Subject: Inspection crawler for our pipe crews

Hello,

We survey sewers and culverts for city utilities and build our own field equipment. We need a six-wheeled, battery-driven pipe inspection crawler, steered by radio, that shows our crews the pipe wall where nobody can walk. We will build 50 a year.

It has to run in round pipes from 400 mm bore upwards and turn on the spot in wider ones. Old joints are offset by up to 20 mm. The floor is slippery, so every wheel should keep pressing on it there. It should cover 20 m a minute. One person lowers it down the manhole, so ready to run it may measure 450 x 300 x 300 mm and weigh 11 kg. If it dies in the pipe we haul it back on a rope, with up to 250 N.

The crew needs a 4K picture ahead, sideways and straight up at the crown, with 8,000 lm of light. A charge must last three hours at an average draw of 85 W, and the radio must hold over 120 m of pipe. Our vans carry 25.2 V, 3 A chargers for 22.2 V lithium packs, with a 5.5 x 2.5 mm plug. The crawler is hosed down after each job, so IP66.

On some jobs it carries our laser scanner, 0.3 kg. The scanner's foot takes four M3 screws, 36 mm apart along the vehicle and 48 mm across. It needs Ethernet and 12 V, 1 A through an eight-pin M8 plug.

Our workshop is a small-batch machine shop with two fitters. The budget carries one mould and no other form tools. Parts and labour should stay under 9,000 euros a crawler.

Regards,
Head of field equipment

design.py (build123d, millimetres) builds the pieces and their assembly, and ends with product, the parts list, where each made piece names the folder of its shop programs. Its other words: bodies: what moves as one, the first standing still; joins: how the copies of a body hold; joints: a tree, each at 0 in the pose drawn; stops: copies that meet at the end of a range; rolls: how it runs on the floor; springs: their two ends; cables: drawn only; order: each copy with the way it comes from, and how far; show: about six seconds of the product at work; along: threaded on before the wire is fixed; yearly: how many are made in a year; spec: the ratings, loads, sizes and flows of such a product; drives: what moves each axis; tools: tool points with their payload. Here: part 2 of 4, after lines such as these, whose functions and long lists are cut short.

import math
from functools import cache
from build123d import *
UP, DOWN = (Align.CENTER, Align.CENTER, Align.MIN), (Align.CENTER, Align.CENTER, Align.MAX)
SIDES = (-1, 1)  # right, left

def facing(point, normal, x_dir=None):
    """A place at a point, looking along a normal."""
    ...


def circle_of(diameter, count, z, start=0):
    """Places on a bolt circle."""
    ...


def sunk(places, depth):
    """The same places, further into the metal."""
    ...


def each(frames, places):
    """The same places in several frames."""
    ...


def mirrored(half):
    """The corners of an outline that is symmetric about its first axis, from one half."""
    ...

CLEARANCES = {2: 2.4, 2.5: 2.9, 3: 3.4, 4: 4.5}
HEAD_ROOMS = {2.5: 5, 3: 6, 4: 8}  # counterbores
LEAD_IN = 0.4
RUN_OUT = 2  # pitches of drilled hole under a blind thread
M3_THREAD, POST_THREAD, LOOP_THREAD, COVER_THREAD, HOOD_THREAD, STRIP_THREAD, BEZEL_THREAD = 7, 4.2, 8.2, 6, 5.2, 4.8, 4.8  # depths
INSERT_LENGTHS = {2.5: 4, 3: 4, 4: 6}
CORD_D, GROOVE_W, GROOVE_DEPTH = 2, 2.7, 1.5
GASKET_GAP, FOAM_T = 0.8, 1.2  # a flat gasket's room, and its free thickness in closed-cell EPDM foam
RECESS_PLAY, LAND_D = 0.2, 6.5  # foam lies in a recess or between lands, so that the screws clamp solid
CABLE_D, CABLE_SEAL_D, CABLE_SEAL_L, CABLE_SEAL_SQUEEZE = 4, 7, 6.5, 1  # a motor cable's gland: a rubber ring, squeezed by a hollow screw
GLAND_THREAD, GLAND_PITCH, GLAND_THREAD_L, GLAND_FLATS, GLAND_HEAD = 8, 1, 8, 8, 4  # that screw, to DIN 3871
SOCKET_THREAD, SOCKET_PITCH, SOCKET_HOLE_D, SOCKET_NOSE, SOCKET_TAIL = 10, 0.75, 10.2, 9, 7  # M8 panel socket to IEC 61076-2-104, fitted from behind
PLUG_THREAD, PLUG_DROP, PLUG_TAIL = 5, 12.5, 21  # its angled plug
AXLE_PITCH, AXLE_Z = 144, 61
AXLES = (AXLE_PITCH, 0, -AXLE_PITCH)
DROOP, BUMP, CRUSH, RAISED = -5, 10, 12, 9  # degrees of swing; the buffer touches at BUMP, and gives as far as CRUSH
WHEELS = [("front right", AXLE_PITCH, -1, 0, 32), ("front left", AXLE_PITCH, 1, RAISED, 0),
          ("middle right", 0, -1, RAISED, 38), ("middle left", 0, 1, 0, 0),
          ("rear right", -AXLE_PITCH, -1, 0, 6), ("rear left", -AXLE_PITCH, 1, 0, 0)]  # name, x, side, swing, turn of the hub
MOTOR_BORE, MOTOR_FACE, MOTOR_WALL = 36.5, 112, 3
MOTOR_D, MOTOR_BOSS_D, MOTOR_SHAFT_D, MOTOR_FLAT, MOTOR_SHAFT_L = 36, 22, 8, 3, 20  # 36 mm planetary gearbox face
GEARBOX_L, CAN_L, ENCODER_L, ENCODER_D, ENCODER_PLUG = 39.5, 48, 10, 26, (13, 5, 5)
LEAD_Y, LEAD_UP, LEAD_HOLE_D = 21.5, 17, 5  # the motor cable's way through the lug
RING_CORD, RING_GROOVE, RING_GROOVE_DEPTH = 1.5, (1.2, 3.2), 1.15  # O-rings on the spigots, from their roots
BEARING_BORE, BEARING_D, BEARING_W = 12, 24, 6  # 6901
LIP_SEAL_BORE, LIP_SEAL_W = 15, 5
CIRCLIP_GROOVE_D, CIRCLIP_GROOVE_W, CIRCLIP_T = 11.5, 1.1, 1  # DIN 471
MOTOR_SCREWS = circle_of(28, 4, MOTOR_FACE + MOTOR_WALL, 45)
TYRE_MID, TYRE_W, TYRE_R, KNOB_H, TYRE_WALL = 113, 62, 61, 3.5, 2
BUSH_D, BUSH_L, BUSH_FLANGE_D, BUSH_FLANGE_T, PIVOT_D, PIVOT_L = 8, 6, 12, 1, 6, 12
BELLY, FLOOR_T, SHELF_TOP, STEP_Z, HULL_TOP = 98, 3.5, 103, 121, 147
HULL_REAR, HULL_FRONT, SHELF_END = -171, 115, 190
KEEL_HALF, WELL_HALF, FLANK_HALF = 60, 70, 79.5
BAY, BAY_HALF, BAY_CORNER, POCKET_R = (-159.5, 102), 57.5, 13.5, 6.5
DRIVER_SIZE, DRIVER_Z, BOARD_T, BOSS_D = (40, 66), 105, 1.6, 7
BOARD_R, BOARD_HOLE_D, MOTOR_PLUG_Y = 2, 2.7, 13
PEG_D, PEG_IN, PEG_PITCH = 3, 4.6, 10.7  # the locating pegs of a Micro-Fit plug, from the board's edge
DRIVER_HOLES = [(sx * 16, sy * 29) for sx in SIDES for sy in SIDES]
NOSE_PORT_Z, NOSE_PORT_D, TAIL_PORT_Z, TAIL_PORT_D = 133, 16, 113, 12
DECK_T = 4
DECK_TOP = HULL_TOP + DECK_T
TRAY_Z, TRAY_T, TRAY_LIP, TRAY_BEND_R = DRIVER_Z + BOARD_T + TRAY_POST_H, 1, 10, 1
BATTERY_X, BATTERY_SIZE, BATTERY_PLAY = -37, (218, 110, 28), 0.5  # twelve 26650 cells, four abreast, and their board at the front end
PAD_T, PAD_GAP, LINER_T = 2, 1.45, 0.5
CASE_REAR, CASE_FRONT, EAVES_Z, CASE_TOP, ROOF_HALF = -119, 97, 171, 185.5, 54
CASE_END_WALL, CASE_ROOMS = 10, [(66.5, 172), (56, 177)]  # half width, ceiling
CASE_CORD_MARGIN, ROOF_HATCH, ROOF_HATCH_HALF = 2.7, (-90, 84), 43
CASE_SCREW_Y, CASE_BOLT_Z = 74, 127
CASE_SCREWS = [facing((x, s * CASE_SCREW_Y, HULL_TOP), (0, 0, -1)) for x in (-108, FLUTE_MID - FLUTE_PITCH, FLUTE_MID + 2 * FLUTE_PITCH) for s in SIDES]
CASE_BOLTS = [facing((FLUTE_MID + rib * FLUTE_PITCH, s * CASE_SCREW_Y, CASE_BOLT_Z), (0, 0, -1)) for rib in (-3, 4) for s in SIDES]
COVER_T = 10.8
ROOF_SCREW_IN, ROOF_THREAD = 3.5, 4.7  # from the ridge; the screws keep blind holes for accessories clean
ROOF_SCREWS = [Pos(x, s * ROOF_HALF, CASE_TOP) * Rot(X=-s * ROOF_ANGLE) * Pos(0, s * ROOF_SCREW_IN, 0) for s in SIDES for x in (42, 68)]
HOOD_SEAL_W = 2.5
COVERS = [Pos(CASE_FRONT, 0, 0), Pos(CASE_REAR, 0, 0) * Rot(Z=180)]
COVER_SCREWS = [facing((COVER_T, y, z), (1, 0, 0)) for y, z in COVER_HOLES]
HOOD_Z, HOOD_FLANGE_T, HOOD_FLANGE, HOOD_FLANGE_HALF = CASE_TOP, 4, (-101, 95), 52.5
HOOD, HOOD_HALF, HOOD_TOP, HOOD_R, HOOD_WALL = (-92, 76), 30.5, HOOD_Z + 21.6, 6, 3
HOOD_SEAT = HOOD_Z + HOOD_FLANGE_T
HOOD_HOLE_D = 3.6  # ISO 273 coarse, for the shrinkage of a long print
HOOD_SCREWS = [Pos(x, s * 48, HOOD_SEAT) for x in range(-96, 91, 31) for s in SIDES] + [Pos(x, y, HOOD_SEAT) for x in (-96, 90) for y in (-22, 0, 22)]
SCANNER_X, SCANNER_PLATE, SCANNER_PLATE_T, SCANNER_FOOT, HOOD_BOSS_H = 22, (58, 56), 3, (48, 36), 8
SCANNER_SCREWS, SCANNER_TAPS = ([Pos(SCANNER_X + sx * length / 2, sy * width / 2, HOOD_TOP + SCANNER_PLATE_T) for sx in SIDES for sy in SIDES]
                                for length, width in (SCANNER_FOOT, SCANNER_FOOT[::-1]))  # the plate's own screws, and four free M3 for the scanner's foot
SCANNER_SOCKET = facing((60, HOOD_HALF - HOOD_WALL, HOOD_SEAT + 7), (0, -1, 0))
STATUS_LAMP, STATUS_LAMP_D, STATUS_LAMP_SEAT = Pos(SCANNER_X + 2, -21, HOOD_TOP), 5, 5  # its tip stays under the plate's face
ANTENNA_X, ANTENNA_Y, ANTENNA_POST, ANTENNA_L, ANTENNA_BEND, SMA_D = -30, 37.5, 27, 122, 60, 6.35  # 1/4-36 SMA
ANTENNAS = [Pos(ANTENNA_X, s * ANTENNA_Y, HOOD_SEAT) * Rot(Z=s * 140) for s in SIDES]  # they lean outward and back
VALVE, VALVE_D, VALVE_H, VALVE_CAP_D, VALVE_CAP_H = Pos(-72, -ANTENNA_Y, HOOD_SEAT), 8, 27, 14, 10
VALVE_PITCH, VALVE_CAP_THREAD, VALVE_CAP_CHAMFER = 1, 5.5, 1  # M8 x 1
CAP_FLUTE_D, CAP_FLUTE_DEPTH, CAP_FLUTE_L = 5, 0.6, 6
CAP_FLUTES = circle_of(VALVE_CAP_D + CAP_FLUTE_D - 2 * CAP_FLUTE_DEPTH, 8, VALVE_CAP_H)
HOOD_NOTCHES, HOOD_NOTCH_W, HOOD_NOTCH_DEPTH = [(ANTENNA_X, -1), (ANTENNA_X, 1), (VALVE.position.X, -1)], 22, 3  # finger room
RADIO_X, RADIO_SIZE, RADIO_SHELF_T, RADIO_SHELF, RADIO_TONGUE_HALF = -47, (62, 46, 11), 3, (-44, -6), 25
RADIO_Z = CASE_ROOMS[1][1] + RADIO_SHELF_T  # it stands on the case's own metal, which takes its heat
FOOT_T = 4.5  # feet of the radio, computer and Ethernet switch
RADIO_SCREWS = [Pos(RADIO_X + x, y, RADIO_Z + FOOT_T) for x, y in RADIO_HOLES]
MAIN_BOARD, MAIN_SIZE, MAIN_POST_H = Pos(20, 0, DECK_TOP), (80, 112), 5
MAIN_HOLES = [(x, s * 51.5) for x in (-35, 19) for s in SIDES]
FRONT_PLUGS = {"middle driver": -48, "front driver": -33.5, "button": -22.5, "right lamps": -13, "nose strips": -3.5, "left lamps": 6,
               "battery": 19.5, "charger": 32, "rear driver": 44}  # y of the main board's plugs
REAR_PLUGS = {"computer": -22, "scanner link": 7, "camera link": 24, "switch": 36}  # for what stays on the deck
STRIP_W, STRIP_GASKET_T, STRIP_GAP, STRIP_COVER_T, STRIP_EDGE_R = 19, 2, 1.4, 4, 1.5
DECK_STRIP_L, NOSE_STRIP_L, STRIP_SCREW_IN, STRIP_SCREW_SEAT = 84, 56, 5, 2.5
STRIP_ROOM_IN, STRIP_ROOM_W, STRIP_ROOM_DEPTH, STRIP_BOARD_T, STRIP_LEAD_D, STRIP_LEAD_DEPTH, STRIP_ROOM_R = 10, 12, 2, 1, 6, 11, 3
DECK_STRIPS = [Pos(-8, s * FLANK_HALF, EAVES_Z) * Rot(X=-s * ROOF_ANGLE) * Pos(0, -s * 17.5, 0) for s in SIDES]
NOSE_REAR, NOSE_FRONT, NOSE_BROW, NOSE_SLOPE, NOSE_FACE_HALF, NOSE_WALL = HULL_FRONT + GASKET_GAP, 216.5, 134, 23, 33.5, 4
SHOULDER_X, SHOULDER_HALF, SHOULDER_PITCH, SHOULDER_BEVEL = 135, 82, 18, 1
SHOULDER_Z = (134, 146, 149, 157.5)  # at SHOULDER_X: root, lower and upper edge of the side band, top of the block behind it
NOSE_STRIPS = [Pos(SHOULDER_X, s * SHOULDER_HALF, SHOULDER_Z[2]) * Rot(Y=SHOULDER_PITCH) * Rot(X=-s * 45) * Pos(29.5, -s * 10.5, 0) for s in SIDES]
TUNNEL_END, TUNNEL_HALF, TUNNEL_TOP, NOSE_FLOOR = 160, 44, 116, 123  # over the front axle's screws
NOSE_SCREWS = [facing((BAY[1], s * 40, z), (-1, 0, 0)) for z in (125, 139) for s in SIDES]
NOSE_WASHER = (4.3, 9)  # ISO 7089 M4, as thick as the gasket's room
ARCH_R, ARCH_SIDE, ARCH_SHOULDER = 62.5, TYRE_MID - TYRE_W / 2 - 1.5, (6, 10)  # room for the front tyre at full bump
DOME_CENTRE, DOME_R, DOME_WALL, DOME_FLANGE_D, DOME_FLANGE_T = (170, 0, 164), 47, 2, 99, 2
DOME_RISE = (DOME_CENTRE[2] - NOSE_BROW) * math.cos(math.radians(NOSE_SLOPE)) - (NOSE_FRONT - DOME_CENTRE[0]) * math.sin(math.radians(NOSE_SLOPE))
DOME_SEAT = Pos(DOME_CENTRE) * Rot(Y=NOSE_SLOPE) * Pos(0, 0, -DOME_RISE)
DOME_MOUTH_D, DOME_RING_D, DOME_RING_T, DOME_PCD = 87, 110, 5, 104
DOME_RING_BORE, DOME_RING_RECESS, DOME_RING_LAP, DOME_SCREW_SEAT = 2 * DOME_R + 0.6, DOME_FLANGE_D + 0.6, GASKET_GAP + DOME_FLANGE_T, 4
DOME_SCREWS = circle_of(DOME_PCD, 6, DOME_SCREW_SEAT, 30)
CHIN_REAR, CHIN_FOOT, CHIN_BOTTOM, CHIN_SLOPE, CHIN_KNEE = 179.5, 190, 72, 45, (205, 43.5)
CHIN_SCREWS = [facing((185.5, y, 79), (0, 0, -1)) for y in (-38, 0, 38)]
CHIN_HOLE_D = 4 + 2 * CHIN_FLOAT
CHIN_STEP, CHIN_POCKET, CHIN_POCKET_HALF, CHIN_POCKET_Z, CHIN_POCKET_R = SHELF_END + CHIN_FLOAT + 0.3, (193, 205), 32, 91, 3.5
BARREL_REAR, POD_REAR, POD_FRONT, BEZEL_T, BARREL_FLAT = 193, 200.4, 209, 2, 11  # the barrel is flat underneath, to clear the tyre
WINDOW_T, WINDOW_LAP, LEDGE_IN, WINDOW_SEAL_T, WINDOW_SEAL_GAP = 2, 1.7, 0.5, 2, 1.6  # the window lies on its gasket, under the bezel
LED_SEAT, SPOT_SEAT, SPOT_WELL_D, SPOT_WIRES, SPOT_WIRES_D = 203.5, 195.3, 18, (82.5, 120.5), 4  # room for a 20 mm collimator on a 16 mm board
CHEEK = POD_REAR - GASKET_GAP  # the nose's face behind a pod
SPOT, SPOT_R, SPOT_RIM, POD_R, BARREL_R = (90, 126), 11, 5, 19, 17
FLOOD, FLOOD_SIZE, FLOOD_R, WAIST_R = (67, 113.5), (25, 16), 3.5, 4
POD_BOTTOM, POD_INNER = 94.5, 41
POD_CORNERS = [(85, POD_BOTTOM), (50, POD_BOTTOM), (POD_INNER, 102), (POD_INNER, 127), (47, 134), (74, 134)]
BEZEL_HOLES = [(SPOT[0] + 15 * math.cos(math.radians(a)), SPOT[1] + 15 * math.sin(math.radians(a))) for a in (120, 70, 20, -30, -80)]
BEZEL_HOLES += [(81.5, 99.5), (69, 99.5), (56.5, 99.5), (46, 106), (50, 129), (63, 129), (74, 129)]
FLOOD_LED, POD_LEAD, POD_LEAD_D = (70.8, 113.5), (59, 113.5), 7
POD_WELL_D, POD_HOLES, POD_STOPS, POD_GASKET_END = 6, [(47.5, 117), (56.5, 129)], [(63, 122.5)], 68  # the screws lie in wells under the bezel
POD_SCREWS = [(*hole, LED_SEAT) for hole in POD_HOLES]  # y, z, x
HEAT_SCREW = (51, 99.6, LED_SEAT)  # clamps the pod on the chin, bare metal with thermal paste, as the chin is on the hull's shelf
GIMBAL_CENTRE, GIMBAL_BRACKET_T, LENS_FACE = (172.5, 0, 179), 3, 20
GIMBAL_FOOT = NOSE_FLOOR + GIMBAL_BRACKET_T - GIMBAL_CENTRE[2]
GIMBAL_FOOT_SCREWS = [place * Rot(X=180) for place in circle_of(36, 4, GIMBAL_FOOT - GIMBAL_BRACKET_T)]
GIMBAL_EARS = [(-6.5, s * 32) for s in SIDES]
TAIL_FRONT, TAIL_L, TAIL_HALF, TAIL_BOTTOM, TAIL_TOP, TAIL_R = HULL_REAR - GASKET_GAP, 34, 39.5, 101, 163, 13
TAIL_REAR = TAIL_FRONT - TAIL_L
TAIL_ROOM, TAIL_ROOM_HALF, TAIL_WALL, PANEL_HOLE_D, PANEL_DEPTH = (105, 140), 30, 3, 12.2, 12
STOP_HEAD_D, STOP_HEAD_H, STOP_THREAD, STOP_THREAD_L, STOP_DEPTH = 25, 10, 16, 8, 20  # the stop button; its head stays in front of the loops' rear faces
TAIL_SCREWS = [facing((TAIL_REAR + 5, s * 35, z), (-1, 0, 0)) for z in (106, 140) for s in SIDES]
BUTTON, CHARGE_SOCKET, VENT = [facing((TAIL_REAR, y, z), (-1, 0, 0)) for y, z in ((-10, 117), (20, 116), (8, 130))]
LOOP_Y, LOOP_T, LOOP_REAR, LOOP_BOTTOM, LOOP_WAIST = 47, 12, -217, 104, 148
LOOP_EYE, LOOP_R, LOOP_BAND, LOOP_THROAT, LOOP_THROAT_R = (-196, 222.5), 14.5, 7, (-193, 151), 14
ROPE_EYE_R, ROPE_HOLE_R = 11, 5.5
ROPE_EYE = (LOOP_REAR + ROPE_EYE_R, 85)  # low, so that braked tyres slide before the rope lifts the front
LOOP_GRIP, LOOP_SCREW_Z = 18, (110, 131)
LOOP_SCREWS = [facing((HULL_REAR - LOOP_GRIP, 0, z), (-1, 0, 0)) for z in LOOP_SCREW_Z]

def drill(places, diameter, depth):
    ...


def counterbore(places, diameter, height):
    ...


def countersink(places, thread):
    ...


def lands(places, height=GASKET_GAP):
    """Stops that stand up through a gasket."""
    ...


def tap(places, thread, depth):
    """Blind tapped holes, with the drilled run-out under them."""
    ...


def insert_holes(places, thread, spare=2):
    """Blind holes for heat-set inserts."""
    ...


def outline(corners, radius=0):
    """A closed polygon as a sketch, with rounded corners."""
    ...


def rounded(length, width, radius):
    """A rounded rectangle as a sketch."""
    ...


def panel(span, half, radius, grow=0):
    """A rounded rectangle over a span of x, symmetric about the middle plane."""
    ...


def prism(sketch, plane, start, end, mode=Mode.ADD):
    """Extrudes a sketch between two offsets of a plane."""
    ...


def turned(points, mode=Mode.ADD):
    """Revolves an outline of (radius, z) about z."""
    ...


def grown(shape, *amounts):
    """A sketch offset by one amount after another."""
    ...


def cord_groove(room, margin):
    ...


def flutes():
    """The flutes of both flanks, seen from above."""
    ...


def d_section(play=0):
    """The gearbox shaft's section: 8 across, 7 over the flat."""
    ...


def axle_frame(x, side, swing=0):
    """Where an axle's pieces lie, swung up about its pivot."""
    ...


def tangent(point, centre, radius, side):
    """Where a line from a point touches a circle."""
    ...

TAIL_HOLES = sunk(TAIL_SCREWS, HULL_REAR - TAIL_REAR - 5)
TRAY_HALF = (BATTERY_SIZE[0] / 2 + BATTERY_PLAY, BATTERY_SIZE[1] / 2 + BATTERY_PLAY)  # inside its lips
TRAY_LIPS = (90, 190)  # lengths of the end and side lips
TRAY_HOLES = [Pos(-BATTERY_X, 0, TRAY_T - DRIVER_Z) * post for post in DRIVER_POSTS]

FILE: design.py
def make_battery_tray():
    with BuildPart() as tray:
        Box(2 * (TRAY_HALF[0] - TRAY_BEND_R), 2 * (TRAY_HALF[1] - TRAY_BEND_R), TRAY_T, align=UP)
        for turn in range(4):
            half, length = TRAY_HALF[turn % 2], TRAY_LIPS[turn % 2]
            with BuildSketch(Plane.XZ.rotated((0, 0, 90 * turn))):
                with Locations((half - TRAY_BEND_R, TRAY_T + TRAY_BEND_R)):
                    Circle(TRAY_BEND_R + TRAY_T)
                    Circle(TRAY_BEND_R, mode=Mode.SUBTRACT)
                    Rectangle(10, 10, align=(Align.MIN, Align.MAX), mode=Mode.INTERSECT)
                with Locations((half, TRAY_T + TRAY_BEND_R)):
                    Rectangle(TRAY_T, TRAY_LIP - TRAY_T - TRAY_BEND_R, align=Align.MIN)
            extrude(amount=length / 2, both=True)
        drill(TRAY_HOLES, CLEARANCES[2.5], TRAY_T)
    return tray.part


def make_battery_pad():
    with BuildPart() as pad:
        prism(panel((-BATTERY_SIZE[0] / 2 + 3, BATTERY_SIZE[0] / 2 - 3), 22, 4), Plane.XY, 0, PAD_T)
    return pad.part


def make_battery_liner():  # keeps the tray's screws from the cells
    return gasket(RectangleRounded(BATTERY_SIZE[0] - 1, BATTERY_SIZE[1] - 1, 4), thickness=LINER_T)


CHIN_BOW = [(CHIN_FOOT, KEEL_HALF), CHIN_KNEE, (NOSE_FRONT, NOSE_FACE_HALF)]


def chin_outline():
    return outline(mirrored([(CHIN_REAR, KEEL_HALF), *CHIN_BOW]))


CHIN_FACE = Plane((CHIN_FOOT, 0, CHIN_BOTTOM), (0, 1, 0), (math.sin(math.radians(CHIN_SLOPE)), 0, -math.cos(math.radians(CHIN_SLOPE))))
CHIN_NOTCH_Y, CHIN_NOTCH_Z, CHIN_NOTCH_R, EAR_THREAD = POD_INNER - 1.3, POD_BOTTOM - 0.5, 1.6, 6


def chin_notches():
    """The lamp pods stand in these."""
    return [Pos(POD_REAR + 15, s * (CHIN_NOTCH_Y + 15)) * rounded(30, 30, CHIN_NOTCH_R) for s in SIDES]


def chin_top():  # its two ears take the lamp pods' heat to the hull
    return chin_outline() + outline(mirrored([(CHIN_REAR, KEEL_HALF), (POD_REAR, KEEL_HALF)]))


EAR_TAPS = [facing((POD_REAR, s * HEAT_SCREW[0], HEAT_SCREW[1]), (1, 0, 0)) for s in SIDES]


def make_chin():
    with BuildPart() as chin:
        prism(chin_outline(), Plane.XY, CHIN_BOTTOM, CHIN_NOTCH_Z)
        prism(chin_top(), Plane.XY, CHIN_NOTCH_Z, SHELF_TOP)
        split(bisect_by=CHIN_FACE, keep=Keep.BOTTOM)
        prism(outline(mirrored([(CHIN_REAR, FLANK_HALF), (CHIN_STEP, FLANK_HALF)])), Plane.XY, BELLY, SHELF_TOP, Mode.SUBTRACT)
        for notch in chin_notches():
            prism(notch, Plane.XY, CHIN_NOTCH_Z, SHELF_TOP, Mode.SUBTRACT)
        prism(panel(CHIN_POCKET, CHIN_POCKET_HALF, CHIN_POCKET_R), Plane.XY, CHIN_POCKET_Z, SHELF_TOP, Mode.SUBTRACT)
        drill(CHIN_SCREWS, CHIN_HOLE_D, SHELF_TOP - CHIN_BOTTOM)
        counterbore(CHIN_SCREWS, HEAD_ROOMS[4], 10)
        tap(EAR_TAPS, 3, EAR_THREAD)
    return chin.part


def loop_outline():
    """A handle loop in (x, z)."""
    rear, front, eye_r = (LOOP_REAR, LOOP_WAIST), (HULL_REAR, LOOP_WAIST), LOOP_R - LOOP_BAND
    foot = (HULL_REAR, LOOP_BOTTOM)
    axis = Vector(*LOOP_EYE) - Vector(*LOOP_THROAT)
    ways = [axis.normalized().rotate(Axis.Z, s * math.degrees(math.acos((LOOP_THROAT_R - eye_r) / axis.length))) for s in SIDES]
    with BuildSketch(mode=Mode.PRIVATE) as loop:
        add(outline([(LOOP_REAR, ROPE_EYE[1]), tangent(foot, ROPE_EYE, ROPE_EYE_R, -1), foot,
                     front, tangent(front, LOOP_EYE, LOOP_R, 1), tangent(rear, LOOP_EYE, LOOP_R, -1), rear]))
        fillet(loop.vertices().sort_by_distance(foot)[0], 5)
        with Locations(LOOP_EYE):
            Circle(LOOP_R)
        with Locations(ROPE_EYE):
            Circle(ROPE_EYE_R)
        add(outline([Vector(*LOOP_THROAT) + w * LOOP_THROAT_R for w in ways] + [Vector(*LOOP_EYE) + w * eye_r for w in reversed(ways)]), mode=Mode.SUBTRACT)
        for centre, radius in ((LOOP_EYE, eye_r), (LOOP_THROAT, LOOP_THROAT_R), (ROPE_EYE, ROPE_HOLE_R)):
            with Locations(centre):
                Circle(radius, mode=Mode.SUBTRACT)
    return loop.sketch


def make_handle_loop():
    with BuildPart() as loop:
        prism(loop_outline(), Plane.XZ, -LOOP_T / 2, LOOP_T / 2)
        drill(LOOP_SCREWS, CLEARANCES[4], LOOP_GRIP)
        counterbore(LOOP_SCREWS, HEAD_ROOMS[4], HULL_REAR - LOOP_REAR)
    return loop.part


def make_tail():
    with BuildPart() as tail:
        with Locations((TAIL_FRONT, 0, TAIL_BOTTOM)):
            Box(TAIL_L, 2 * TAIL_HALF, TAIL_TOP - TAIL_BOTTOM, align=(Align.MAX, Align.CENTER, Align.MIN))
        fillet(tail.edges().filter_by(Axis.Y).group_by(Axis.Z)[-1].sort_by(Axis.X)[0], TAIL_R)
        prism(tail_room(), Plane.YZ, TAIL_REAR + TAIL_WALL, TAIL_FRONT, Mode.SUBTRACT)
        lands([place * Rot(X=180) for place in TAIL_HOLES])
        drill([CHARGE_SOCKET, VENT], PANEL_HOLE_D, TAIL_WALL)
        drill([BUTTON], STOP_THREAD + 0.2, TAIL_WALL)
        drill(TAIL_SCREWS, CLEARANCES[3], TAIL_L)
        counterbore(TAIL_SCREWS, 6.2, 10)
    return tail.part


def tail_room():
    return Pos(0, sum(TAIL_ROOM) / 2) * rounded(2 * TAIL_ROOM_HALF, TAIL_ROOM[1] - TAIL_ROOM[0], 5)


def gasket(shape, holes=(), diameter=0, thickness=FOAM_T):
    """A flat piece from sheet, lying on z = 0."""
    with BuildPart() as flat:
        with BuildSketch():
            add(shape)
            if holes:
                with Locations(*holes):
                    Circle(diameter / 2, mode=Mode.SUBTRACT)
        extrude(amount=thickness)
    return flat.part


def across(places):
    """(y, z) of places on a cross wall."""
    return [(place.position.Y, place.position.Z) for place in places]


def make_tail_gasket():
    sheet = outline([(-TAIL_HALF, TAIL_BOTTOM), (TAIL_HALF, TAIL_BOTTOM), (TAIL_HALF, HULL_TOP - 1), (-TAIL_HALF, HULL_TOP - 1)], 2)
    return gasket(sheet - tail_room(), across(TAIL_SCREWS), LAND_D + RECESS_PLAY)


# ================================================================ Ribbed case and hood


def case_section(floor=DECK_TOP):
    """The case in (y, z)."""
    return outline([(-FLANK_HALF, floor), (FLANK_HALF, floor), (FLANK_HALF, EAVES_Z), (ROOF_HALF, CASE_TOP), (-ROOF_HALF, CASE_TOP), (-FLANK_HALF, EAVES_Z)])


CASE_ROOM = (CASE_REAR + CASE_END_WALL, CASE_FRONT - CASE_END_WALL)
CASE_HOLES = sunk(CASE_SCREWS, DECK_T) + sunk(CASE_BOLTS, DECK_TOP - CASE_BOLT_Z)
COVER_TAPS = [cover * place for cover in COVERS for place in sunk(COVER_SCREWS, COVER_T)]
HOOD_TAPS = sunk(HOOD_SCREWS, HOOD_SEAT - CASE_TOP)


def case_room(level=0):
    return panel(CASE_ROOM, CASE_ROOMS[level][0], POCKET_R)


def roof_hatch(grow=0):
    return panel(ROOF_HATCH, ROOF_HATCH_HALF, POCKET_R, grow)


def roof_opening():
    """The hatch, less the radio's shelf and its tongue."""
    (root, tip), front = RADIO_SHELF, ROOF_HATCH[1]
    return outline(mirrored([(tip, RADIO_TONGUE_HALF), (root, RADIO_TONGUE_HALF), (root, ROOF_HATCH_HALF), (front, ROOF_HATCH_HALF)]), POCKET_R)


def strip_screws(length):
    return [Pos(s * (length / 2 - STRIP_SCREW_IN), 0) for s in SIDES]


def strip_lead(length):
    """Where a strip's cable comes up to its board."""
    return Pos(STRIP_ROOM_IN + 4.5 - length / 2, 0)


def make_ribbed_case():
    with BuildPart() as case:
        prism(case_section(), Plane.YZ, CASE_REAR, CASE_FRONT)
        for flute in flutes():
            prism(flute, Plane.XY, DECK_TOP, CASE_TOP, Mode.SUBTRACT)
        for level, (_, ceiling) in enumerate(CASE_ROOMS):
            prism(case_room(level), Plane.XY, DECK_TOP, ceiling, Mode.SUBTRACT)
        prism(roof_hatch(), Plane.XY, RADIO_Z, CASE_TOP, Mode.SUBTRACT)
        prism(roof_opening(), Plane.XY, DECK_TOP, RADIO_Z, Mode.SUBTRACT)
        prism(roof_hatch(HOOD_SEAL_W + RECESS_PLAY), Plane.XY, CASE_TOP - GASKET_GAP, CASE_TOP, Mode.SUBTRACT)
        prism(cord_groove(case_room(), CASE_CORD_MARGIN), Plane.XY, DECK_TOP, DECK_TOP + GROOVE_DEPTH, Mode.SUBTRACT)
        tap(CASE_HOLES, 3, M3_THREAD)
        tap(COVER_TAPS, 3, COVER_THREAD)
        tap(HOOD_TAPS, 3, HOOD_THREAD)
        drill(sunk(RADIO_SCREWS, FOOT_T), 2.5, RADIO_SHELF_T)
        tap(each(DECK_STRIPS, strip_screws(DECK_STRIP_L)), 2.5, STRIP_THREAD)
        tap(ROOF_SCREWS, 2.5, ROOF_THREAD)
        drill([strip * strip_lead(DECK_STRIP_L) for strip in DECK_STRIPS], STRIP_LEAD_D, STRIP_LEAD_DEPTH)
    return case.part


def make_case_cover():
    with BuildPart() as cover:
        prism(case_section(DECK_TOP + 0.2), Plane.YZ, 0, COVER_T)
        chamfer(cover.faces().sort_by(Axis.X)[-1].edges(), 0.8)
        drill(COVER_SCREWS, CLEARANCES[3], COVER_T)
    return cover.part


def hood_outline(inset=0):
    """The hood's raised box, with notches beside the antennas and the valve."""
    with BuildSketch(mode=Mode.PRIVATE) as box:
        add(panel(HOOD, HOOD_HALF, HOOD_R, -inset))
        for x, side in HOOD_NOTCHES:
            with Locations((x, side * HOOD_HALF)):
                RectangleRounded(HOOD_NOTCH_W + 2 * inset, 2 * (HOOD_NOTCH_DEPTH + inset), 1.5 + inset, mode=Mode.SUBTRACT)
    return box.sketch


def make_hood():
    ceiling = HOOD_TOP - HOOD_WALL
    with BuildPart() as hood:
        prism(panel(HOOD_FLANGE, HOOD_FLANGE_HALF, 4), Plane.XY, HOOD_Z, HOOD_SEAT)
        prism(hood_outline(), Plane.XY, HOOD_SEAT, HOOD_TOP)
        chamfer(hood.faces().sort_by(Axis.Z)[-1].edges(), 0.8)
        prism(hood_outline(HOOD_WALL), Plane.XY, HOOD_Z, ceiling, Mode.SUBTRACT)
        for places, depth in ((sunk(SCANNER_SCREWS, SCANNER_PLATE_T), HOOD_BOSS_H), ([STATUS_LAMP], STATUS_LAMP_SEAT)):
            with Locations(*places):
                Cylinder(4, depth, align=DOWN)
        insert_holes(sunk(SCANNER_SCREWS, SCANNER_PLATE_T), 3)
        drill(HOOD_SCREWS, HOOD_HOLE_D, HOOD_FLANGE_T)
        drill(ANTENNAS, 6.5, HOOD_FLANGE_T)
        drill([VALVE], VALVE_D + 0.2, HOOD_FLANGE_T)
        drill([STATUS_LAMP], STATUS_LAMP_D + 0.2, STATUS_LAMP_SEAT)
        drill([SCANNER_SOCKET], SOCKET_HOLE_D, HOOD_WALL)
    return hood.part


def plan(places):
    """(x, y) of places on a level face."""
    return [(place.position.X, place.position.Y) for place in places]


def make_hood_gasket():
    return gasket(roof_hatch(HOOD_SEAL_W) - roof_hatch())


def make_scanner_plate():
    with BuildPart() as plate:
        prism(Pos(SCANNER_X, 0) * rounded(*SCANNER_PLATE, 4), Plane.XY, HOOD_TOP, HOOD_TOP + SCANNER_PLATE_T)
        drill(SCANNER_SCREWS, CLEARANCES[3], SCANNER_PLATE_T)
        countersink(SCANNER_SCREWS, 3)
        drill(SCANNER_TAPS, 3, SCANNER_PLATE_T)
        with BuildSketch(Plane(STATUS_LAMP)):  # the lamp shines out sideways under a scanner
            SlotCenterPoint((0, -SCANNER_PLATE[1] / 2), (0, 0), STATUS_LAMP_D + 1)
        extrude(amount=SCANNER_PLATE_T, mode=Mode.SUBTRACT)
    return plate.part


def make_valve_cap():
    with BuildPart() as cap:
        Cylinder(VALVE_CAP_D / 2, VALVE_CAP_H, align=UP)
        chamfer(cap.edges().filter_by(GeomType.CIRCLE), VALVE_CAP_CHAMFER)
        drill(CAP_FLUTES, CAP_FLUTE_D, CAP_FLUTE_L)
        counterbore([Pos()], VALVE_D, VALVE_CAP_THREAD)
        counterbore([Pos()], VALVE_D - VALVE_PITCH, VALVE_CAP_THREAD + RUN_OUT * VALVE_PITCH)
    return cap.part


# ================================================================ Light strips


def strip_room(length):
    return rounded(length - 2 * STRIP_ROOM_IN, STRIP_ROOM_W, STRIP_ROOM_R)


def strip_cover(length):
    with BuildPart() as cover:
        with BuildSketch():
            SlotOverall(length, STRIP_W)
        extrude(amount=STRIP_COVER_T)
        fillet(cover.faces().sort_by(Axis.Z)[-1].edges(), STRIP_EDGE_R)
        prism(strip_room(length), Plane.XY, 0, STRIP_ROOM_DEPTH, Mode.SUBTRACT)
        lands(strip_screws(length), STRIP_GAP)
        seats = sunk(strip_screws(length), -STRIP_SCREW_SEAT)
        drill(seats, CLEARANCES[2.5], STRIP_SCREW_SEAT + STRIP_GAP)
        counterbore(seats, HEAD_ROOMS[2.5], STRIP_COVER_T)
    return cover.part


def strip_gasket(length):  # foam tape, sticky on both faces: two screws alone would not hold the cover's middle down
    return gasket(SlotOverall(length + 1, STRIP_W + 1) - strip_room(length), plan(strip_screws(length)), LAND_D + RECESS_PLAY, STRIP_GASKET_T)


def strip_board_size(length):
    return length - 2 * STRIP_ROOM_IN - 1, STRIP_ROOM_W - 1


def strip_board(length):
    return gasket(RectangleRounded(*strip_board_size(length), STRIP_ROOM_R), thickness=STRIP_BOARD_T)


def make_deck_strip_cover():
    return strip_cover(DECK_STRIP_L)


def make_nose_strip_cover():
    return strip_cover(NOSE_STRIP_L)


def make_deck_strip_gasket():
    return strip_gasket(DECK_STRIP_L)


def make_nose_strip_gasket():
    return strip_gasket(NOSE_STRIP_L)


def make_deck_strip_board():
    return strip_board(DECK_STRIP_L)


def make_nose_strip_board():
    return strip_board(NOSE_STRIP_L)


def bare_board(size, holes, pegs):
    with BuildPart() as board:
        prism(rounded(*size, BOARD_R), Plane.XY, 0, BOARD_T)
        counterbore([Pos(hole) for hole in holes], BOARD_HOLE_D, BOARD_T)
        counterbore([Pos(peg) for peg in pegs], PEG_D, BOARD_T)
    return board.part


def make_motor_driver_board():
    return bare_board(DRIVER_SIZE, DRIVER_HOLES, [(s * PEG_PITCH / 2, DRIVER_SIZE[1] / 2 - PEG_IN) for s in SIDES])


def make_main_board():
    x = MAIN_SIZE[0] / 2 - PEG_IN
    pegs = [(x, y) for name, y in FRONT_PLUGS.items() if name.endswith(("driver", "charger"))]
    return bare_board(MAIN_SIZE, MAIN_HOLES, [*pegs, (-x, REAR_PLUGS["computer"])])


# ================================================================ Nose, lamp pods and dome


def pod_outline():
    touch = tangent(POD_CORNERS[0], SPOT, POD_R, 1)
    with BuildSketch(mode=Mode.PRIVATE) as pod:
        add(outline([*POD_CORNERS, SPOT, (touch.X, touch.Y)]))
        with Locations(SPOT):
            Circle(POD_R)
        fillet([v for v in pod.vertices() if v.X < POD_CORNERS[0][0] + 1], 6.5)
    return pod.sketch


def barrel_outline(grow=0):
    """The deep part of a pod, behind its spot."""
    with BuildSketch(mode=Mode.PRIVATE) as barrel:
        with Locations(SPOT):
            Circle(BARREL_R + grow)
        with Locations(Pos(SPOT) * Rot(Z=CRUSH) * Pos(0, -BARREL_FLAT - grow)):
            Rectangle(3 * POD_R, POD_R, align=(Align.CENTER, Align.MAX), mode=Mode.SUBTRACT)
    return barrel.sketch


def lamp_openings():
    """The round spot and the oblong flood."""
    with BuildSketch(mode=Mode.PRIVATE) as openings:
        with Locations(SPOT):
            Circle(SPOT_R)
        with Locations(FLOOD):
            RectangleRounded(*FLOOD_SIZE, FLOOD_R)
    return openings.sketch


def lamp_room(grow=0):
    """Both lamps share one room and one window, joined by a waist."""
    with BuildSketch(mode=Mode.PRIVATE) as room:
        for opening in lamp_openings().faces():
            add(grown(opening, WAIST_R))
        offset(amount=grow - WAIST_R)
    return room.sketch


def pod_places(points, side=1):
    return [facing((x, side * y, z), (1, 0, 0)) for y, z, x in points]


BEZEL_SCREWS = [(y, z, POD_FRONT + BEZEL_T) for y, z in BEZEL_HOLES]
WINDOW_SEAT = POD_FRONT - WINDOW_T - WINDOW_SEAL_GAP

def make_left_lamp_pod():
    with BuildPart() as pod:
        prism(pod_outline(), Plane.YZ, POD_REAR, POD_FRONT)
        prism(barrel_outline(), Plane.YZ, BARREL_REAR, POD_REAR)
        prism(lamp_room(-LEDGE_IN), Plane.YZ, LED_SEAT, POD_FRONT, Mode.SUBTRACT)
        prism(lamp_room(WINDOW_LAP), Plane.YZ, WINDOW_SEAT, POD_FRONT, Mode.SUBTRACT)
        for place, diameter in ((SPOT, SPOT_WELL_D), (SPOT_WIRES, SPOT_WIRES_D)):
            drill(pod_places([(*place, LED_SEAT)]), diameter, LED_SEAT - SPOT_SEAT)
        tap(sunk(pod_places(BEZEL_SCREWS), BEZEL_T), 2, BEZEL_THREAD)
        drill(pod_places([*POD_SCREWS, HEAT_SCREW]), CLEARANCES[3], LED_SEAT - POD_REAR)
        counterbore(pod_places([*POD_SCREWS, HEAT_SCREW]), POD_WELL_D, POD_FRONT - LED_SEAT)
        drill(pod_places([(*POD_LEAD, LED_SEAT)]), POD_LEAD_D, LED_SEAT - POD_REAR)
    return pod.part


def make_right_lamp_pod():
    left = make_left_lamp_pod()
    with BuildPart() as pod:
        add(left)
        mirror(about=Plane.XZ, mode=Mode.REPLACE)
    return pod.part


def make_left_bezel():
    with BuildPart() as bezel:
        prism(pod_outline() - lamp_openings(), Plane.YZ, POD_FRONT, POD_FRONT + BEZEL_T)
        with BuildSketch(Plane.YZ.offset(POD_FRONT)):  # the spot's rim runs on through the flood's corner
            with Locations(SPOT):
                Circle(SPOT_R + SPOT_RIM)
                Circle(SPOT_R, mode=Mode.SUBTRACT)
        extrude(amount=BEZEL_T)
        drill(pod_places(BEZEL_SCREWS), CLEARANCES[2], BEZEL_T)
        countersink(pod_places(BEZEL_SCREWS), 2)
    return bezel.part


def make_right_bezel():
    left = make_left_bezel()
    with BuildPart() as bezel:
        add(left)
        mirror(about=Plane.XZ, mode=Mode.REPLACE)
    return bezel.part


def make_bezel_gasket():
    return gasket(lamp_room(WINDOW_LAP - 0.2) - lamp_room(-LEDGE_IN), thickness=WINDOW_SEAL_T)


def make_pod_gasket():
    sheet = pod_outline() & Pos(POD_GASKET_END, SHELF_TOP + RECESS_PLAY) * Rectangle(SPOT[0], SPOT[1], align=(Align.MAX, Align.MIN))
    return gasket(sheet - Pos(POD_LEAD) * Circle(POD_LEAD_D / 2), POD_HOLES + POD_STOPS, LAND_D + RECESS_PLAY)


def shoulder_prism(corners, start, end, mode=Mode.ADD):
    """Extrudes half a cross-section (y, z), mirrored, along the nose's falling shoulder line."""
    slope = math.tan(math.radians(SHOULDER_PITCH))
    section = Pos(0, (SHOULDER_X - start) * slope) * outline([*corners, *[(-y, z) for y, z in reversed(corners)]])
    extrude(Plane.YZ.offset(start) * section, (end - start) * math.hypot(1, slope), dir=(1, 0, -slope), mode=mode)


def nose_plan(inset=0):
    cheek = CHEEK - 2 * inset
    front, face, waist = NOSE_FRONT - inset, NOSE_FACE_HALF - inset / 2, POD_INNER - 0.5 - inset
    return outline(mirrored([(NOSE_REAR + inset, 2 * FLANK_HALF), (cheek, 2 * FLANK_HALF), (cheek, waist), (front - waist + face, waist), (front, face)]))


NOSE_INSERTS = sunk(NOSE_SCREWS, NOSE_REAR - BAY[1]) + sunk(CHIN_SCREWS, SHELF_TOP - CHIN_SCREWS[0].position.Z)
POD_INSERTS = [place for s in SIDES for place in sunk(pod_places(POD_SCREWS, s), LED_SEAT - POD_REAR)]
GIMBAL_INSERTS = [Pos(GIMBAL_CENTRE[0] + x, y, NOSE_FLOOR) for x, y in GIMBAL_EARS]
DOME_INSERTS = [DOME_SEAT * place for place in sunk(DOME_SCREWS, DOME_SCREW_SEAT)]
STRIP_INSERTS = [strip * place for strip in NOSE_STRIPS for place in strip_screws(NOSE_STRIP_L)]


def wheel_arches(grow=0):
    """What the front tyres sweep."""
    radius, side, (drop, run) = ARCH_R + grow, ARCH_SIDE - grow, ARCH_SHOULDER
    with BuildPart(mode=Mode.PRIVATE) as arch:
        turned([(0, side), (radius - drop, side), (radius, side + run), (radius, side + TYRE_W), (0, side + TYRE_W)])
    return [axle_frame(AXLE_PITCH, s, swing) * arch.part for s in SIDES for swing in (0, CRUSH)]


def make_nose():
    root, low, high, block = SHOULDER_Z
    ridge, lean = 60, 1 / math.cos(math.radians(SHOULDER_PITCH))
    with BuildPart() as room:
        wall = WELL_HALF - NOSE_WALL
        shoulder_prism([(wall, 60), (wall, high + 2.5), (wall - 30, high + 2.5 + 30 * lean)], NOSE_REAR, NOSE_FRONT)
        prism(nose_plan(NOSE_WALL), Plane.XY, SHELF_TOP + NOSE_WALL, HOOD_TOP, Mode.INTERSECT)
        split(bisect_by=Plane(DOME_SEAT).offset(-7.5), keep=Keep.BOTTOM)
        prism(panel((NOSE_REAR - 10, TUNNEL_END + 12), TUNNEL_HALF + NOSE_WALL, 4), Plane.XY, SHELF_TOP, NOSE_FLOOR, Mode.SUBTRACT)
        add(wheel_arches(NOSE_WALL), mode=Mode.SUBTRACT)
        with Locations(*NOSE_INSERTS):
            Cylinder(7.5, 10, align=DOWN, mode=Mode.SUBTRACT)
    with BuildPart() as nose:
        bevel = [(SHOULDER_HALF, high - SHOULDER_BEVEL), (SHOULDER_HALF - SHOULDER_BEVEL, high + SHOULDER_BEVEL * lean)]
        shoulder_prism([(WELL_HALF, 60), (WELL_HALF, root), (SHOULDER_HALF, low), *bevel, (SHOULDER_HALF - 35, high + 35 * lean)], NOSE_REAR, NOSE_FRONT)
        shoulder_prism([(WELL_HALF, root), (SHOULDER_HALF, low), (SHOULDER_HALF, block), (ridge - 10, block + 18)], NOSE_REAR, SHOULDER_X)
        prism(outline([(-SHOULDER_HALF, low), (-WELL_HALF, root), (WELL_HALF, root), (SHOULDER_HALF, low), (SHOULDER_HALF, block), (-SHOULDER_HALF, block)]), Plane.YZ, NOSE_REAR, SHOULDER_X)
        split(bisect_by=Plane(DOME_SEAT), keep=Keep.BOTTOM)
        for s in SIDES:  # the barrels that carry the lamp pods
            with BuildSketch(Plane.YZ.offset(BARREL_REAR - GASKET_GAP)):
                with Locations((s * (SPOT[0] - 1), SPOT[1])):
                    Circle(BARREL_R)
            with BuildSketch(Plane.YZ.offset(BARREL_REAR - 22)):
                with Locations((s * WELL_HALF, SPOT[1] - 2)):
                    Circle(9)
            loft()
            barrel = on_wall(BARREL_REAR - GASKET_GAP, s, 0) * barrel_outline(GASKET_GAP)
            extrude(barrel, NOSE_FRONT - BARREL_REAR, dir=(1, 0, 0), mode=Mode.SUBTRACT)
        add(wheel_arches(), mode=Mode.SUBTRACT)
        prism(nose_plan(), Plane.XY, SHELF_TOP, HOOD_TOP, Mode.INTERSECT)
        for strip in NOSE_STRIPS:
            prism(rounded(NOSE_STRIP_L + 2, STRIP_W + 2, STRIP_W / 2), Plane(strip), 0, 15, Mode.SUBTRACT)
        add(room.part, mode=Mode.SUBTRACT)
        prism(panel((NOSE_REAR - 10, TUNNEL_END), TUNNEL_HALF, 4), Plane.XY, SHELF_TOP, TUNNEL_TOP, Mode.SUBTRACT)
        drill([DOME_SEAT], DOME_MOUTH_D, 8)
        drill([facing((NOSE_REAR, 0, NOSE_PORT_Z), (-1, 0, 0))], NOSE_PORT_D, NOSE_WALL)
        drill([place for s in SIDES for place in pod_places([(*POD_LEAD, CHEEK)], s)], POD_LEAD_D, 3 * NOSE_WALL)
        drill([strip * strip_lead(NOSE_STRIP_L) for strip in NOSE_STRIPS], STRIP_LEAD_D, 16)
        lands([place for s in SIDES for place in pod_places([(*land, POD_REAR) for land in POD_HOLES + POD_STOPS], s)])
        insert_holes(NOSE_INSERTS, 4)
        insert_holes(POD_INSERTS + GIMBAL_INSERTS, 3, 2.5)
        insert_holes(DOME_INSERTS + STRIP_INSERTS, 2.5, 1.5)
    return nose.part


def make_nose_gasket():
    sheet = Pos(0, (TUNNEL_TOP + HULL_TOP) / 2) * rounded(2 * KEEL_HALF, HULL_TOP - TUNNEL_TOP - 1, 3)
    return gasket(sheet - Pos(0, NOSE_PORT_Z) * Circle(NOSE_PORT_D / 2), across(NOSE_SCREWS), NOSE_WASHER[1] + RECESS_PLAY)


def make_dome_gasket():
    return gasket(Circle(DOME_FLANGE_D / 2) - Circle(DOME_MOUTH_D / 2))


def make_dome_ring():
    bore, recess, rim, lap = DOME_RING_BORE / 2, DOME_RING_RECESS / 2, DOME_RING_D / 2, DOME_RING_LAP
    with BuildPart() as ring:
        turned([(recess, 0), (rim, 0), (rim, DOME_RING_T - LEAD_IN), (rim - LEAD_IN, DOME_RING_T), (bore, DOME_RING_T), (bore, lap), (recess, lap)])
        drill(DOME_SCREWS, CLEARANCES[2.5], DOME_RING_T)
        counterbore(DOME_SCREWS, HEAD_ROOMS[2.5], DOME_RING_T)
    return ring.part


def make_gimbal_bracket():
    with BuildPart() as bracket:
        with BuildSketch(Plane.XY.offset(GIMBAL_FOOT)):
            Circle(23)
            with Locations((GIMBAL_EARS[0][0], 0)):
                SlotCenterToCenter(2 * GIMBAL_EARS[1][1], 11, rotation=90)
        extrude(amount=-GIMBAL_BRACKET_T)
        drill([Pos(x, y, GIMBAL_FOOT) for x, y in GIMBAL_EARS], CLEARANCES[3], GIMBAL_BRACKET_T)
        drill(GIMBAL_FOOT_SCREWS, CLEARANCES[2], GIMBAL_BRACKET_T)
        countersink(GIMBAL_FOOT_SCREWS, 2)
    return bracket.part


# ================================================================ Bought pieces


def screw(head, thread, length, key, key_depth):
    """A socket screw from the (radius, z) outline of its head."""
    with BuildPart() as part:
        turned([(0, -length), (0.38 * thread, -length), (thread / 2, 0.12 * thread - length), *head, (0, head[-1][1])])
        with BuildSketch(Plane.XY.offset(head[-1][1])):
            RegularPolygon(key / 2, 6, major_radius=False)
        extrude(amount=-key_depth, mode=Mode.SUBTRACT)
    return part.part


@cache
def make_cap_screw(thread, length):  # ISO 4762
    head, key = {3: (5.5, 2.5), 4: (7, 3)}[thread]
    return screw([(thread / 2, 0), (head / 2, 0), (head / 2, 0.9 * thread), (head / 2 - 0.1 * thread, thread)], thread, length, key, 0.55 * thread)


@cache
def make_button_screw(thread, length):  # ISO 7380
    head, height, key = {2.5: (4.7, 1.4, 1.5), 3: (5.7, 1.65, 2)}[thread]
    dome = [(head / 2, 0.15 * height), (0.455 * head, 0.4 * height), (0.35 * head, 0.76 * height), (0.62 * key, height)]
    return screw([(thread / 2, 0), (head / 2, 0), *dome], thread, length, key, 0.6 * height)


@cache
def make_countersunk_screw(thread, length):  # ISO 10642
    return screw([(thread / 2, -0.62 * thread), (1.12 * thread, 0)], thread, length, {2: 1.3, 3: 2}[thread], 0.4 * thread)


def make_pivot_screw():  # ISO 7379
    return screw([(2.5, 0), (PIVOT_D / 2 - 0.02, 0), (PIVOT_D / 2 - 0.02, PIVOT_L), (5, PIVOT_L), (5, PIVOT_L + 4.5)], 5, 9.5, 3, 2.4)


@cache
def make_sleeve(bore, diameter, low, high):
    """Inserts, bearing rings, washers and plain seals."""
    with BuildPart() as sleeve:
        turned([(bore / 2, low), (diameter / 2, low), (diameter / 2, high), (bore / 2, high)])
    return sleeve.part


def make_insert(thread):
    return make_sleeve(thread, thread + 1, -INSERT_LENGTHS[thread], 0)


def make_dowel(diameter, length):  # ISO 2338
    with BuildPart() as dowel:
        Cylinder(diameter / 2, length, align=UP)
        chamfer(dowel.edges().filter_by(GeomType.CIRCLE), diameter / 10)
    return dowel.part


def make_pivot_bush():
    r, end = BUSH_D / 2 + 0.02, BUSH_FLANGE_T - BUSH_L  # sold oversize, for an H7 hole
    with BuildPart() as bush:
        turned([(PIVOT_D / 2, end), (r - 0.3, end), (r, end + 0.5), (r, 0), (BUSH_FLANGE_D / 2, 0),
                (BUSH_FLANGE_D / 2, BUSH_FLANGE_T), (PIVOT_D / 2, BUSH_FLANGE_T)])
    return bush.part


def make_o_ring(bore):
    with BuildPart() as ring:
        Torus((bore + RING_CORD) / 2, RING_CORD / 2)
    return ring.part


def make_cord_seal(room, margin):
    with BuildPart() as cord:
        path = grown(room, margin).wire()
        with BuildSketch(Plane(path @ 0, z_dir=path % 0)):
            Circle(CORD_D / 2)
        sweep(path=path)
    return cord.part


def make_lip_seal():
    r, rim, w = LIP_SEAL_BORE / 2, BEARING_D / 2, LIP_SEAL_W
    with BuildPart() as seal:  # dust lip outward, sprung lip inward
        turned([(r + 0.9, w), (rim, w), (rim, 0), (rim - 1.2, 0), (rim - 1.2, w - 1.4), (r + 1.8, w - 1.4), (r + 1.8, 0.4), (r + 1, 0.4), (r, 1.4), (r + 0.9, w - 1.4), (r, w - 0.4)])
    return seal.part


def make_circlip():
    groove = CIRCLIP_GROOVE_D / 2
    with BuildPart() as clip:
        with BuildSketch():
            with Locations((0, 0.35)):
                Circle(groove + 1.45)
            with Locations((0, -groove - 0.8)):
                RectangleRounded(10, 3.6, 1)
            Circle(groove, mode=Mode.SUBTRACT)
            Rectangle(3.3, 2 * groove, align=(Align.CENTER, Align.MAX), mode=Mode.SUBTRACT)
            with Locations((-3.3, -groove - 1), (3.3, -groove - 1)):
                Circle(0.85, mode=Mode.SUBTRACT)
        extrude(amount=CIRCLIP_T)
    return clip.part


def make_cable_seal(bore=CABLE_D / 2):
    """Squeezed from its end, it grips the cable and seals in its bore. Without a bore it is a blanking plug."""
    r = CABLE_SEAL_D / 2
    with BuildPart() as seal:
        turned([(bore, -CABLE_SEAL_L), (r - LEAD_IN, -CABLE_SEAL_L), (r, LEAD_IN - CABLE_SEAL_L), (r, 0), (bore, 0)])
    return seal.part


def make_gland_screw():
    """Its tip lies on z = 0; the mouth is flared for the cable."""
    bore, core, top = CABLE_D / 2 + 0.1, CABLE_SEAL_D / 2 - 0.1, GLAND_THREAD_L + GLAND_HEAD
    with BuildPart() as gland:
        with BuildSketch(Plane.XY.offset(GLAND_THREAD_L)):
            RegularPolygon(GLAND_FLATS / 2, 6, major_radius=False)
        extrude(amount=GLAND_HEAD)
        turned([(0, 0), (core, 0), (GLAND_THREAD / 2, 0.6), (GLAND_THREAD / 2, GLAND_THREAD_L - GLAND_PITCH), (core, GLAND_THREAD_L), (0, GLAND_THREAD_L)])
        turned([(0, 0), (bore, 0), (bore, top - 2), (bore + 0.6, top), (0, top)], Mode.SUBTRACT)
    return gland.part


def make_panel_socket():
    """Its hexagon lies on z = 0 inside the wall, on an O-ring; its leads leave the potted back."""
    with BuildPart() as socket:
        with BuildSketch():
            RegularPolygon(6.5, 6, major_radius=False)
        extrude(amount=3)
        Cylinder(4.5, SOCKET_TAIL, align=UP)
        Cylinder(SOCKET_THREAD / 2, SOCKET_NOSE, align=DOWN)
        counterbore([Pos(0, 0, -SOCKET_NOSE)], 8, PLUG_THREAD + 1)
    return socket.part


def make_angled_plug():  # its knurled nut turns on the body
    with BuildPart() as plug:
        turned([(0, PLUG_THREAD), (4, PLUG_THREAD), (4, 0), (5, 0), (5, -7), (4.5, -7), (4.5, -PLUG_DROP - 3.5), (3.5, -PLUG_DROP - 4.5), (0, -PLUG_DROP - 4.5)])
        with Locations(facing((0, 0, -PLUG_DROP), (1, 0, 0))):
            Cone(4.2, 3, PLUG_TAIL, align=UP)
    return plug.part


def make_port_bush(diameter, length):
    with BuildPart() as bush:
        turned([(diameter / 2 - 0.8, -length), (diameter / 2, -length), (diameter / 2, 0), (diameter / 2 + 1, 0), (diameter / 2 + 1, 1), (diameter / 2 - 0.8, 1)])
    return bush.part


def make_gear_motor():
    can_end = -GEARBOX_L - CAN_L
    with BuildPart() as motor:
        turned([(0, can_end - ENCODER_L), (ENCODER_D / 2, can_end - ENCODER_L), (ENCODER_D / 2, can_end), (MOTOR_D / 2 - 1.2, can_end), (MOTOR_D / 2 - 0.2, can_end + 1),
                (MOTOR_D / 2 - 0.2, -GEARBOX_L), (MOTOR_D / 2, -GEARBOX_L), (MOTOR_D / 2, -0.4), (MOTOR_D / 2 - 0.4, 0), (MOTOR_BOSS_D / 2, 0),
                (MOTOR_BOSS_D / 2, 2), (MOTOR_BOSS_D / 2 - 0.5, 2.5), (MOTOR_SHAFT_D / 2 + 0.05, 2.5), (MOTOR_SHAFT_D / 2 + 0.05, -7), (0, -7)])
        with Locations((0, ENCODER_D / 2, LEAD_Y - MOTOR_FACE)):
            Box(*ENCODER_PLUG)  # six-way plug for motor and encoder
        drill(sunk(MOTOR_SCREWS, MOTOR_FACE + MOTOR_WALL), 3, 7)
    return motor.part


def make_motor_shaft():
    with BuildPart() as shaft:
        with Locations((0, 0, -7)):
            Cylinder(MOTOR_SHAFT_D / 2, 11, align=UP)
        prism(d_section(), Plane.XY, 4, MOTOR_SHAFT_L)
        chamfer(shaft.faces().sort_by(Axis.Z)[-1].edges(), 0.4)
    return shaft.part


@cache
def make_standoff(length, stud):
    with BuildPart() as post:
        with BuildSketch():
            RegularPolygon(2.5, 6, major_radius=False)
        extrude(amount=length)
        Cylinder(1.25, stud, align=DOWN)
        drill([Pos(0, 0, length)], 2.5, stud)
    return post.part


def make_block(length, width, height, radius):
    with BuildPart() as block:
        Box(length, width, height, align=UP)
        fillet(block.edges().filter_by(Axis.Z) if height < 2 * radius else block.edges(), radius)
    return block.part


def make_electronic_unit(size, holes):
    """A cased module on a foot plate that carries its heat."""
    foot = (max(size[0], 2 * holes[-1][0] + 7), max(size[1], 2 * holes[-1][1] + 7))
    with BuildPart() as unit:
        prism(rounded(*foot, 2), Plane.XY, 0, FOOT_T)
        with BuildSketch(Plane.XY.offset(FOOT_T)):
            Rectangle(*size[:2])
            with Locations(*holes):
                Rectangle(8, 8, mode=Mode.SUBTRACT)
        extrude(amount=size[2] - FOOT_T)
        drill([Pos(x, y, FOOT_T) for x, y in holes], CLEARANCES[2.5], FOOT_T)
    return unit.part


def make_panel_part(head, rise, thread, depth, bore=0):
    """A panel fitting: head on z = 0, threaded barrel below."""
    with BuildPart() as fitting:
        Cylinder(head / 2, rise, align=UP)
        chamfer(fitting.edges().group_by(Axis.Z)[-1], 0.5)
        Cylinder(thread / 2, depth, align=DOWN)
        if bore:
            drill([Pos(0, 0, rise)], bore, rise - 0.5)
    return fitting.part


def make_stop_button():
    """A mushroom head on a collar; the nut slides on over the body."""
    head, barrel, body = STOP_HEAD_D / 2, STOP_THREAD / 2, STOP_THREAD / 2 - 1
    with BuildPart() as button:
        turned([(0, -STOP_DEPTH), (body, -STOP_DEPTH), (body, -STOP_THREAD_L), (barrel, -STOP_THREAD_L), (barrel, 0), (barrel + 2, 0), (barrel + 2, 2), (body, 2),
                (body, 5), (head, 5), (head, STOP_HEAD_H - 1.5), (head - 1.5, STOP_HEAD_H), (0, STOP_HEAD_H)])
    return button.part


@cache
def make_panel_nut(thread, flats, height):
    with BuildPart() as nut:
        with BuildSketch():
            RegularPolygon(flats / 2, 6, major_radius=False)
            Circle(thread / 2, mode=Mode.SUBTRACT)
        extrude(amount=-height)
    return nut.part


def make_hex_stud(flats, collar, thread, above, below):
    """An antenna socket or a tank valve: hexagon on z = 0, a thread at each end."""
    with BuildPart() as stud:
        with BuildSketch():
            RegularPolygon(flats / 2, 6, major_radius=False)
        extrude(amount=collar)
        Cylinder(thread / 2, above, align=UP)
        Cylinder(thread / 2, below, align=DOWN)
    return stud.part


@cache
def make_antenna():
    knuckle = Pos(0, 0, ANTENNA_POST) * Rot(Y=ANTENNA_BEND)
    with BuildPart() as antenna:
        turned([(SMA_D / 2, 3), (5, 3), (5, 9), (6, 10), (6, ANTENNA_POST - 4), (4, ANTENNA_POST), (0, ANTENNA_POST), (0, 9), (SMA_D / 2, 9)])
        for along, size, radius in ((-7, (11, 12), 5), (16, (11, 12), 5), (30, (7, 13), 3.2), (ANTENNA_L - 3, (6.5, 12), 3), (ANTENNA_L, (4, 8), 1.8)):
            with BuildSketch(Plane(knuckle).offset(along)):
                RectangleRounded(*size, radius)
        loft(ruled=True)
    return antenna.part


def make_status_lamp():
    with BuildPart() as lamp:
        Cylinder(5.8 / 2, 1, align=UP)
        Cylinder(STATUS_LAMP_D / 2, 6.1, align=UP)
        with Locations((0, 0, 6.1)):
            Sphere(STATUS_LAMP_D / 2)
        with Locations((-1.27, 0, 0), (1.27, 0, 0)):
            Box(0.5, 0.5, 4, align=DOWN)
    return lamp.part


def make_spot_led():
    with BuildPart() as spot:  # metal-core board and collimator
        turned([(0, 0), (8, 0), (8, 1.6), (3.2, 1.6), (6.5, 5), (8.7, 8.2), (10, 10.6), (10, 11.5), (0, 11.5)])
    return spot.part


def make_flood_led():
    with BuildPart() as flood:  # metal-core board and three bare emitters
        Box(15, 13, 1.6, align=UP)
        with GridLocations(4.5, 0, 3, 1):
            Box(3.5, 3.5, 2.7, align=UP)
    return flood.part


def make_lamp_window():  # glass: dirt in front of the flood lamp would melt a plastic pane
    return gasket(lamp_room(WINDOW_LAP - 0.2), thickness=WINDOW_T)


def make_dome():
    centre = DOME_RISE - GASKET_GAP
    with BuildPart() as dome:
        with BuildSketch(Plane.XZ):
            with Locations((0, centre)):
                Circle(DOME_R)
            Rectangle(DOME_FLANGE_D, DOME_FLANGE_T, align=(Align.CENTER, Align.MIN))
            with Locations((0, centre)):
                Circle(DOME_R - DOME_WALL, mode=Mode.SUBTRACT)
            Rectangle(DOME_FLANGE_D, DOME_FLANGE_D, align=Align.MIN, mode=Mode.INTERSECT)
        revolve(axis=Axis.Z)
    return dome.part


YAW_FACE, ROLL_FACE, PITCH_FACE, GIMBAL_GAP = -33, -25, -13.5, 0.2  # where the gimbal's three motors part


def make_gimbal_base():
    with BuildPart() as base:
        turned([(0, GIMBAL_FOOT), (22, GIMBAL_FOOT), (22, GIMBAL_FOOT + 4), (0, GIMBAL_FOOT + 4)])
        with Locations(*circle_of(32, 4, GIMBAL_FOOT + 4, 45)):
            Cylinder(4, 5, align=UP)  # rubber dampers
        turned([(0, GIMBAL_FOOT + 9), (21, GIMBAL_FOOT + 9), (21, GIMBAL_FOOT + 11), (12, GIMBAL_FOOT + 12), (12, YAW_FACE), (2, YAW_FACE), (2, YAW_FACE + 3), (0, YAW_FACE + 3)])
        drill(sunk(GIMBAL_FOOT_SCREWS, GIMBAL_BRACKET_T), 2, 3.8)
    return base.part


def make_gimbal_yaw_arm():
    low, back = YAW_FACE + GIMBAL_GAP, ROLL_FACE - 8
    with BuildPart() as arm:
        with Locations((0, 0, low)):
            Cylinder(12, 5, align=UP)
        prism(outline([(0, low), (0, low + 4.5), (back + 11, low + 4.5), (back + 5, low + 11), (back + 5, 0), (back, 0), (back, low + 8), (back + 8, low)], 1), Plane.XZ, -6, 6)
        with Locations(facing((back, 0, 0), (1, 0, 0))):
            Cylinder(9.5, 8, align=UP)  # roll motor
            Cylinder(2, 10.5, align=UP)
        counterbore([Pos(0, 0, low)], 4.1, 3)
    return arm.part


def make_gimbal_roll_arm():
    back, side = ROLL_FACE + GIMBAL_GAP, PITCH_FACE - 8.5
    with BuildPart() as arm:
        with Locations(facing((back, 0, 0), (1, 0, 0))):
            Cylinder(9.5, 3.3, align=UP)
        prism(outline(mirrored([(back, -13), (back + 9, side + 1), (0, side + 1), (0, side + 5), (back + 10, side + 5), (back + 3.3, -12)]), 1), Plane.XY, -6.5, 6.5)
        with Locations(*[facing((0, s * PITCH_FACE, 0), (0, -s, 0)) for s in SIDES]):
            Cylinder(9.5, 8, align=UP)  # pitch motor and its idler
            Cylinder(7.5, 8.8, align=UP)
            Cylinder(2, 3, align=DOWN)
            with Locations((0, 0, 8.8)):
                Torus(6, 0.4, mode=Mode.SUBTRACT)  # the seam round each cap
        counterbore([facing((back, 0, 0), (1, 0, 0))], 4.1, 2.5)
    return arm.part


def make_camera_head():
    half = -PITCH_FACE - GIMBAL_GAP
    with BuildPart() as head:
        with Locations((LENS_FACE, 0, 0)):
            Box(34, 2 * half, 28, align=(Align.MAX, Align.CENTER, Align.CENTER))
        fillet(head.edges().filter_by(Axis.X), 7)
        fillet(head.faces().filter_by(Axis.X).edges(), 2.5)
        prism(rounded(2 * half - 5.6, 22.4, 5), Plane.YZ, LENS_FACE - 0.8, LENS_FACE, Mode.SUBTRACT)  # the front is sunk behind its rim
        with Locations(facing((LENS_FACE - 0.8, 0, 0), (1, 0, 0))):
            Cylinder(9.5, 1.8, align=UP)  # lens ring
        drill([facing((LENS_FACE + 1, 0, 0), (1, 0, 0))], 16, 1.5)
        drill([facing((0, s * half, 0), (0, s, 0)) for s in SIDES], 4.1, 3)
    return head.part


def make_camera_lens():
    with BuildPart() as lens:
        Cylinder(7.9, 1, align=UP)
    return lens.part


# ================================================================ Where the pieces lie

SWINGS = [axle_frame(x, side, swing) for _, x, side, swing, _ in WHEELS]
HUBS = [frame * Rot(Z=wheel[4]) for frame, wheel in zip(SWINGS, WHEELS)]
BRACKETS = [Pos(x, 0, BELLY) for x in AXLES]
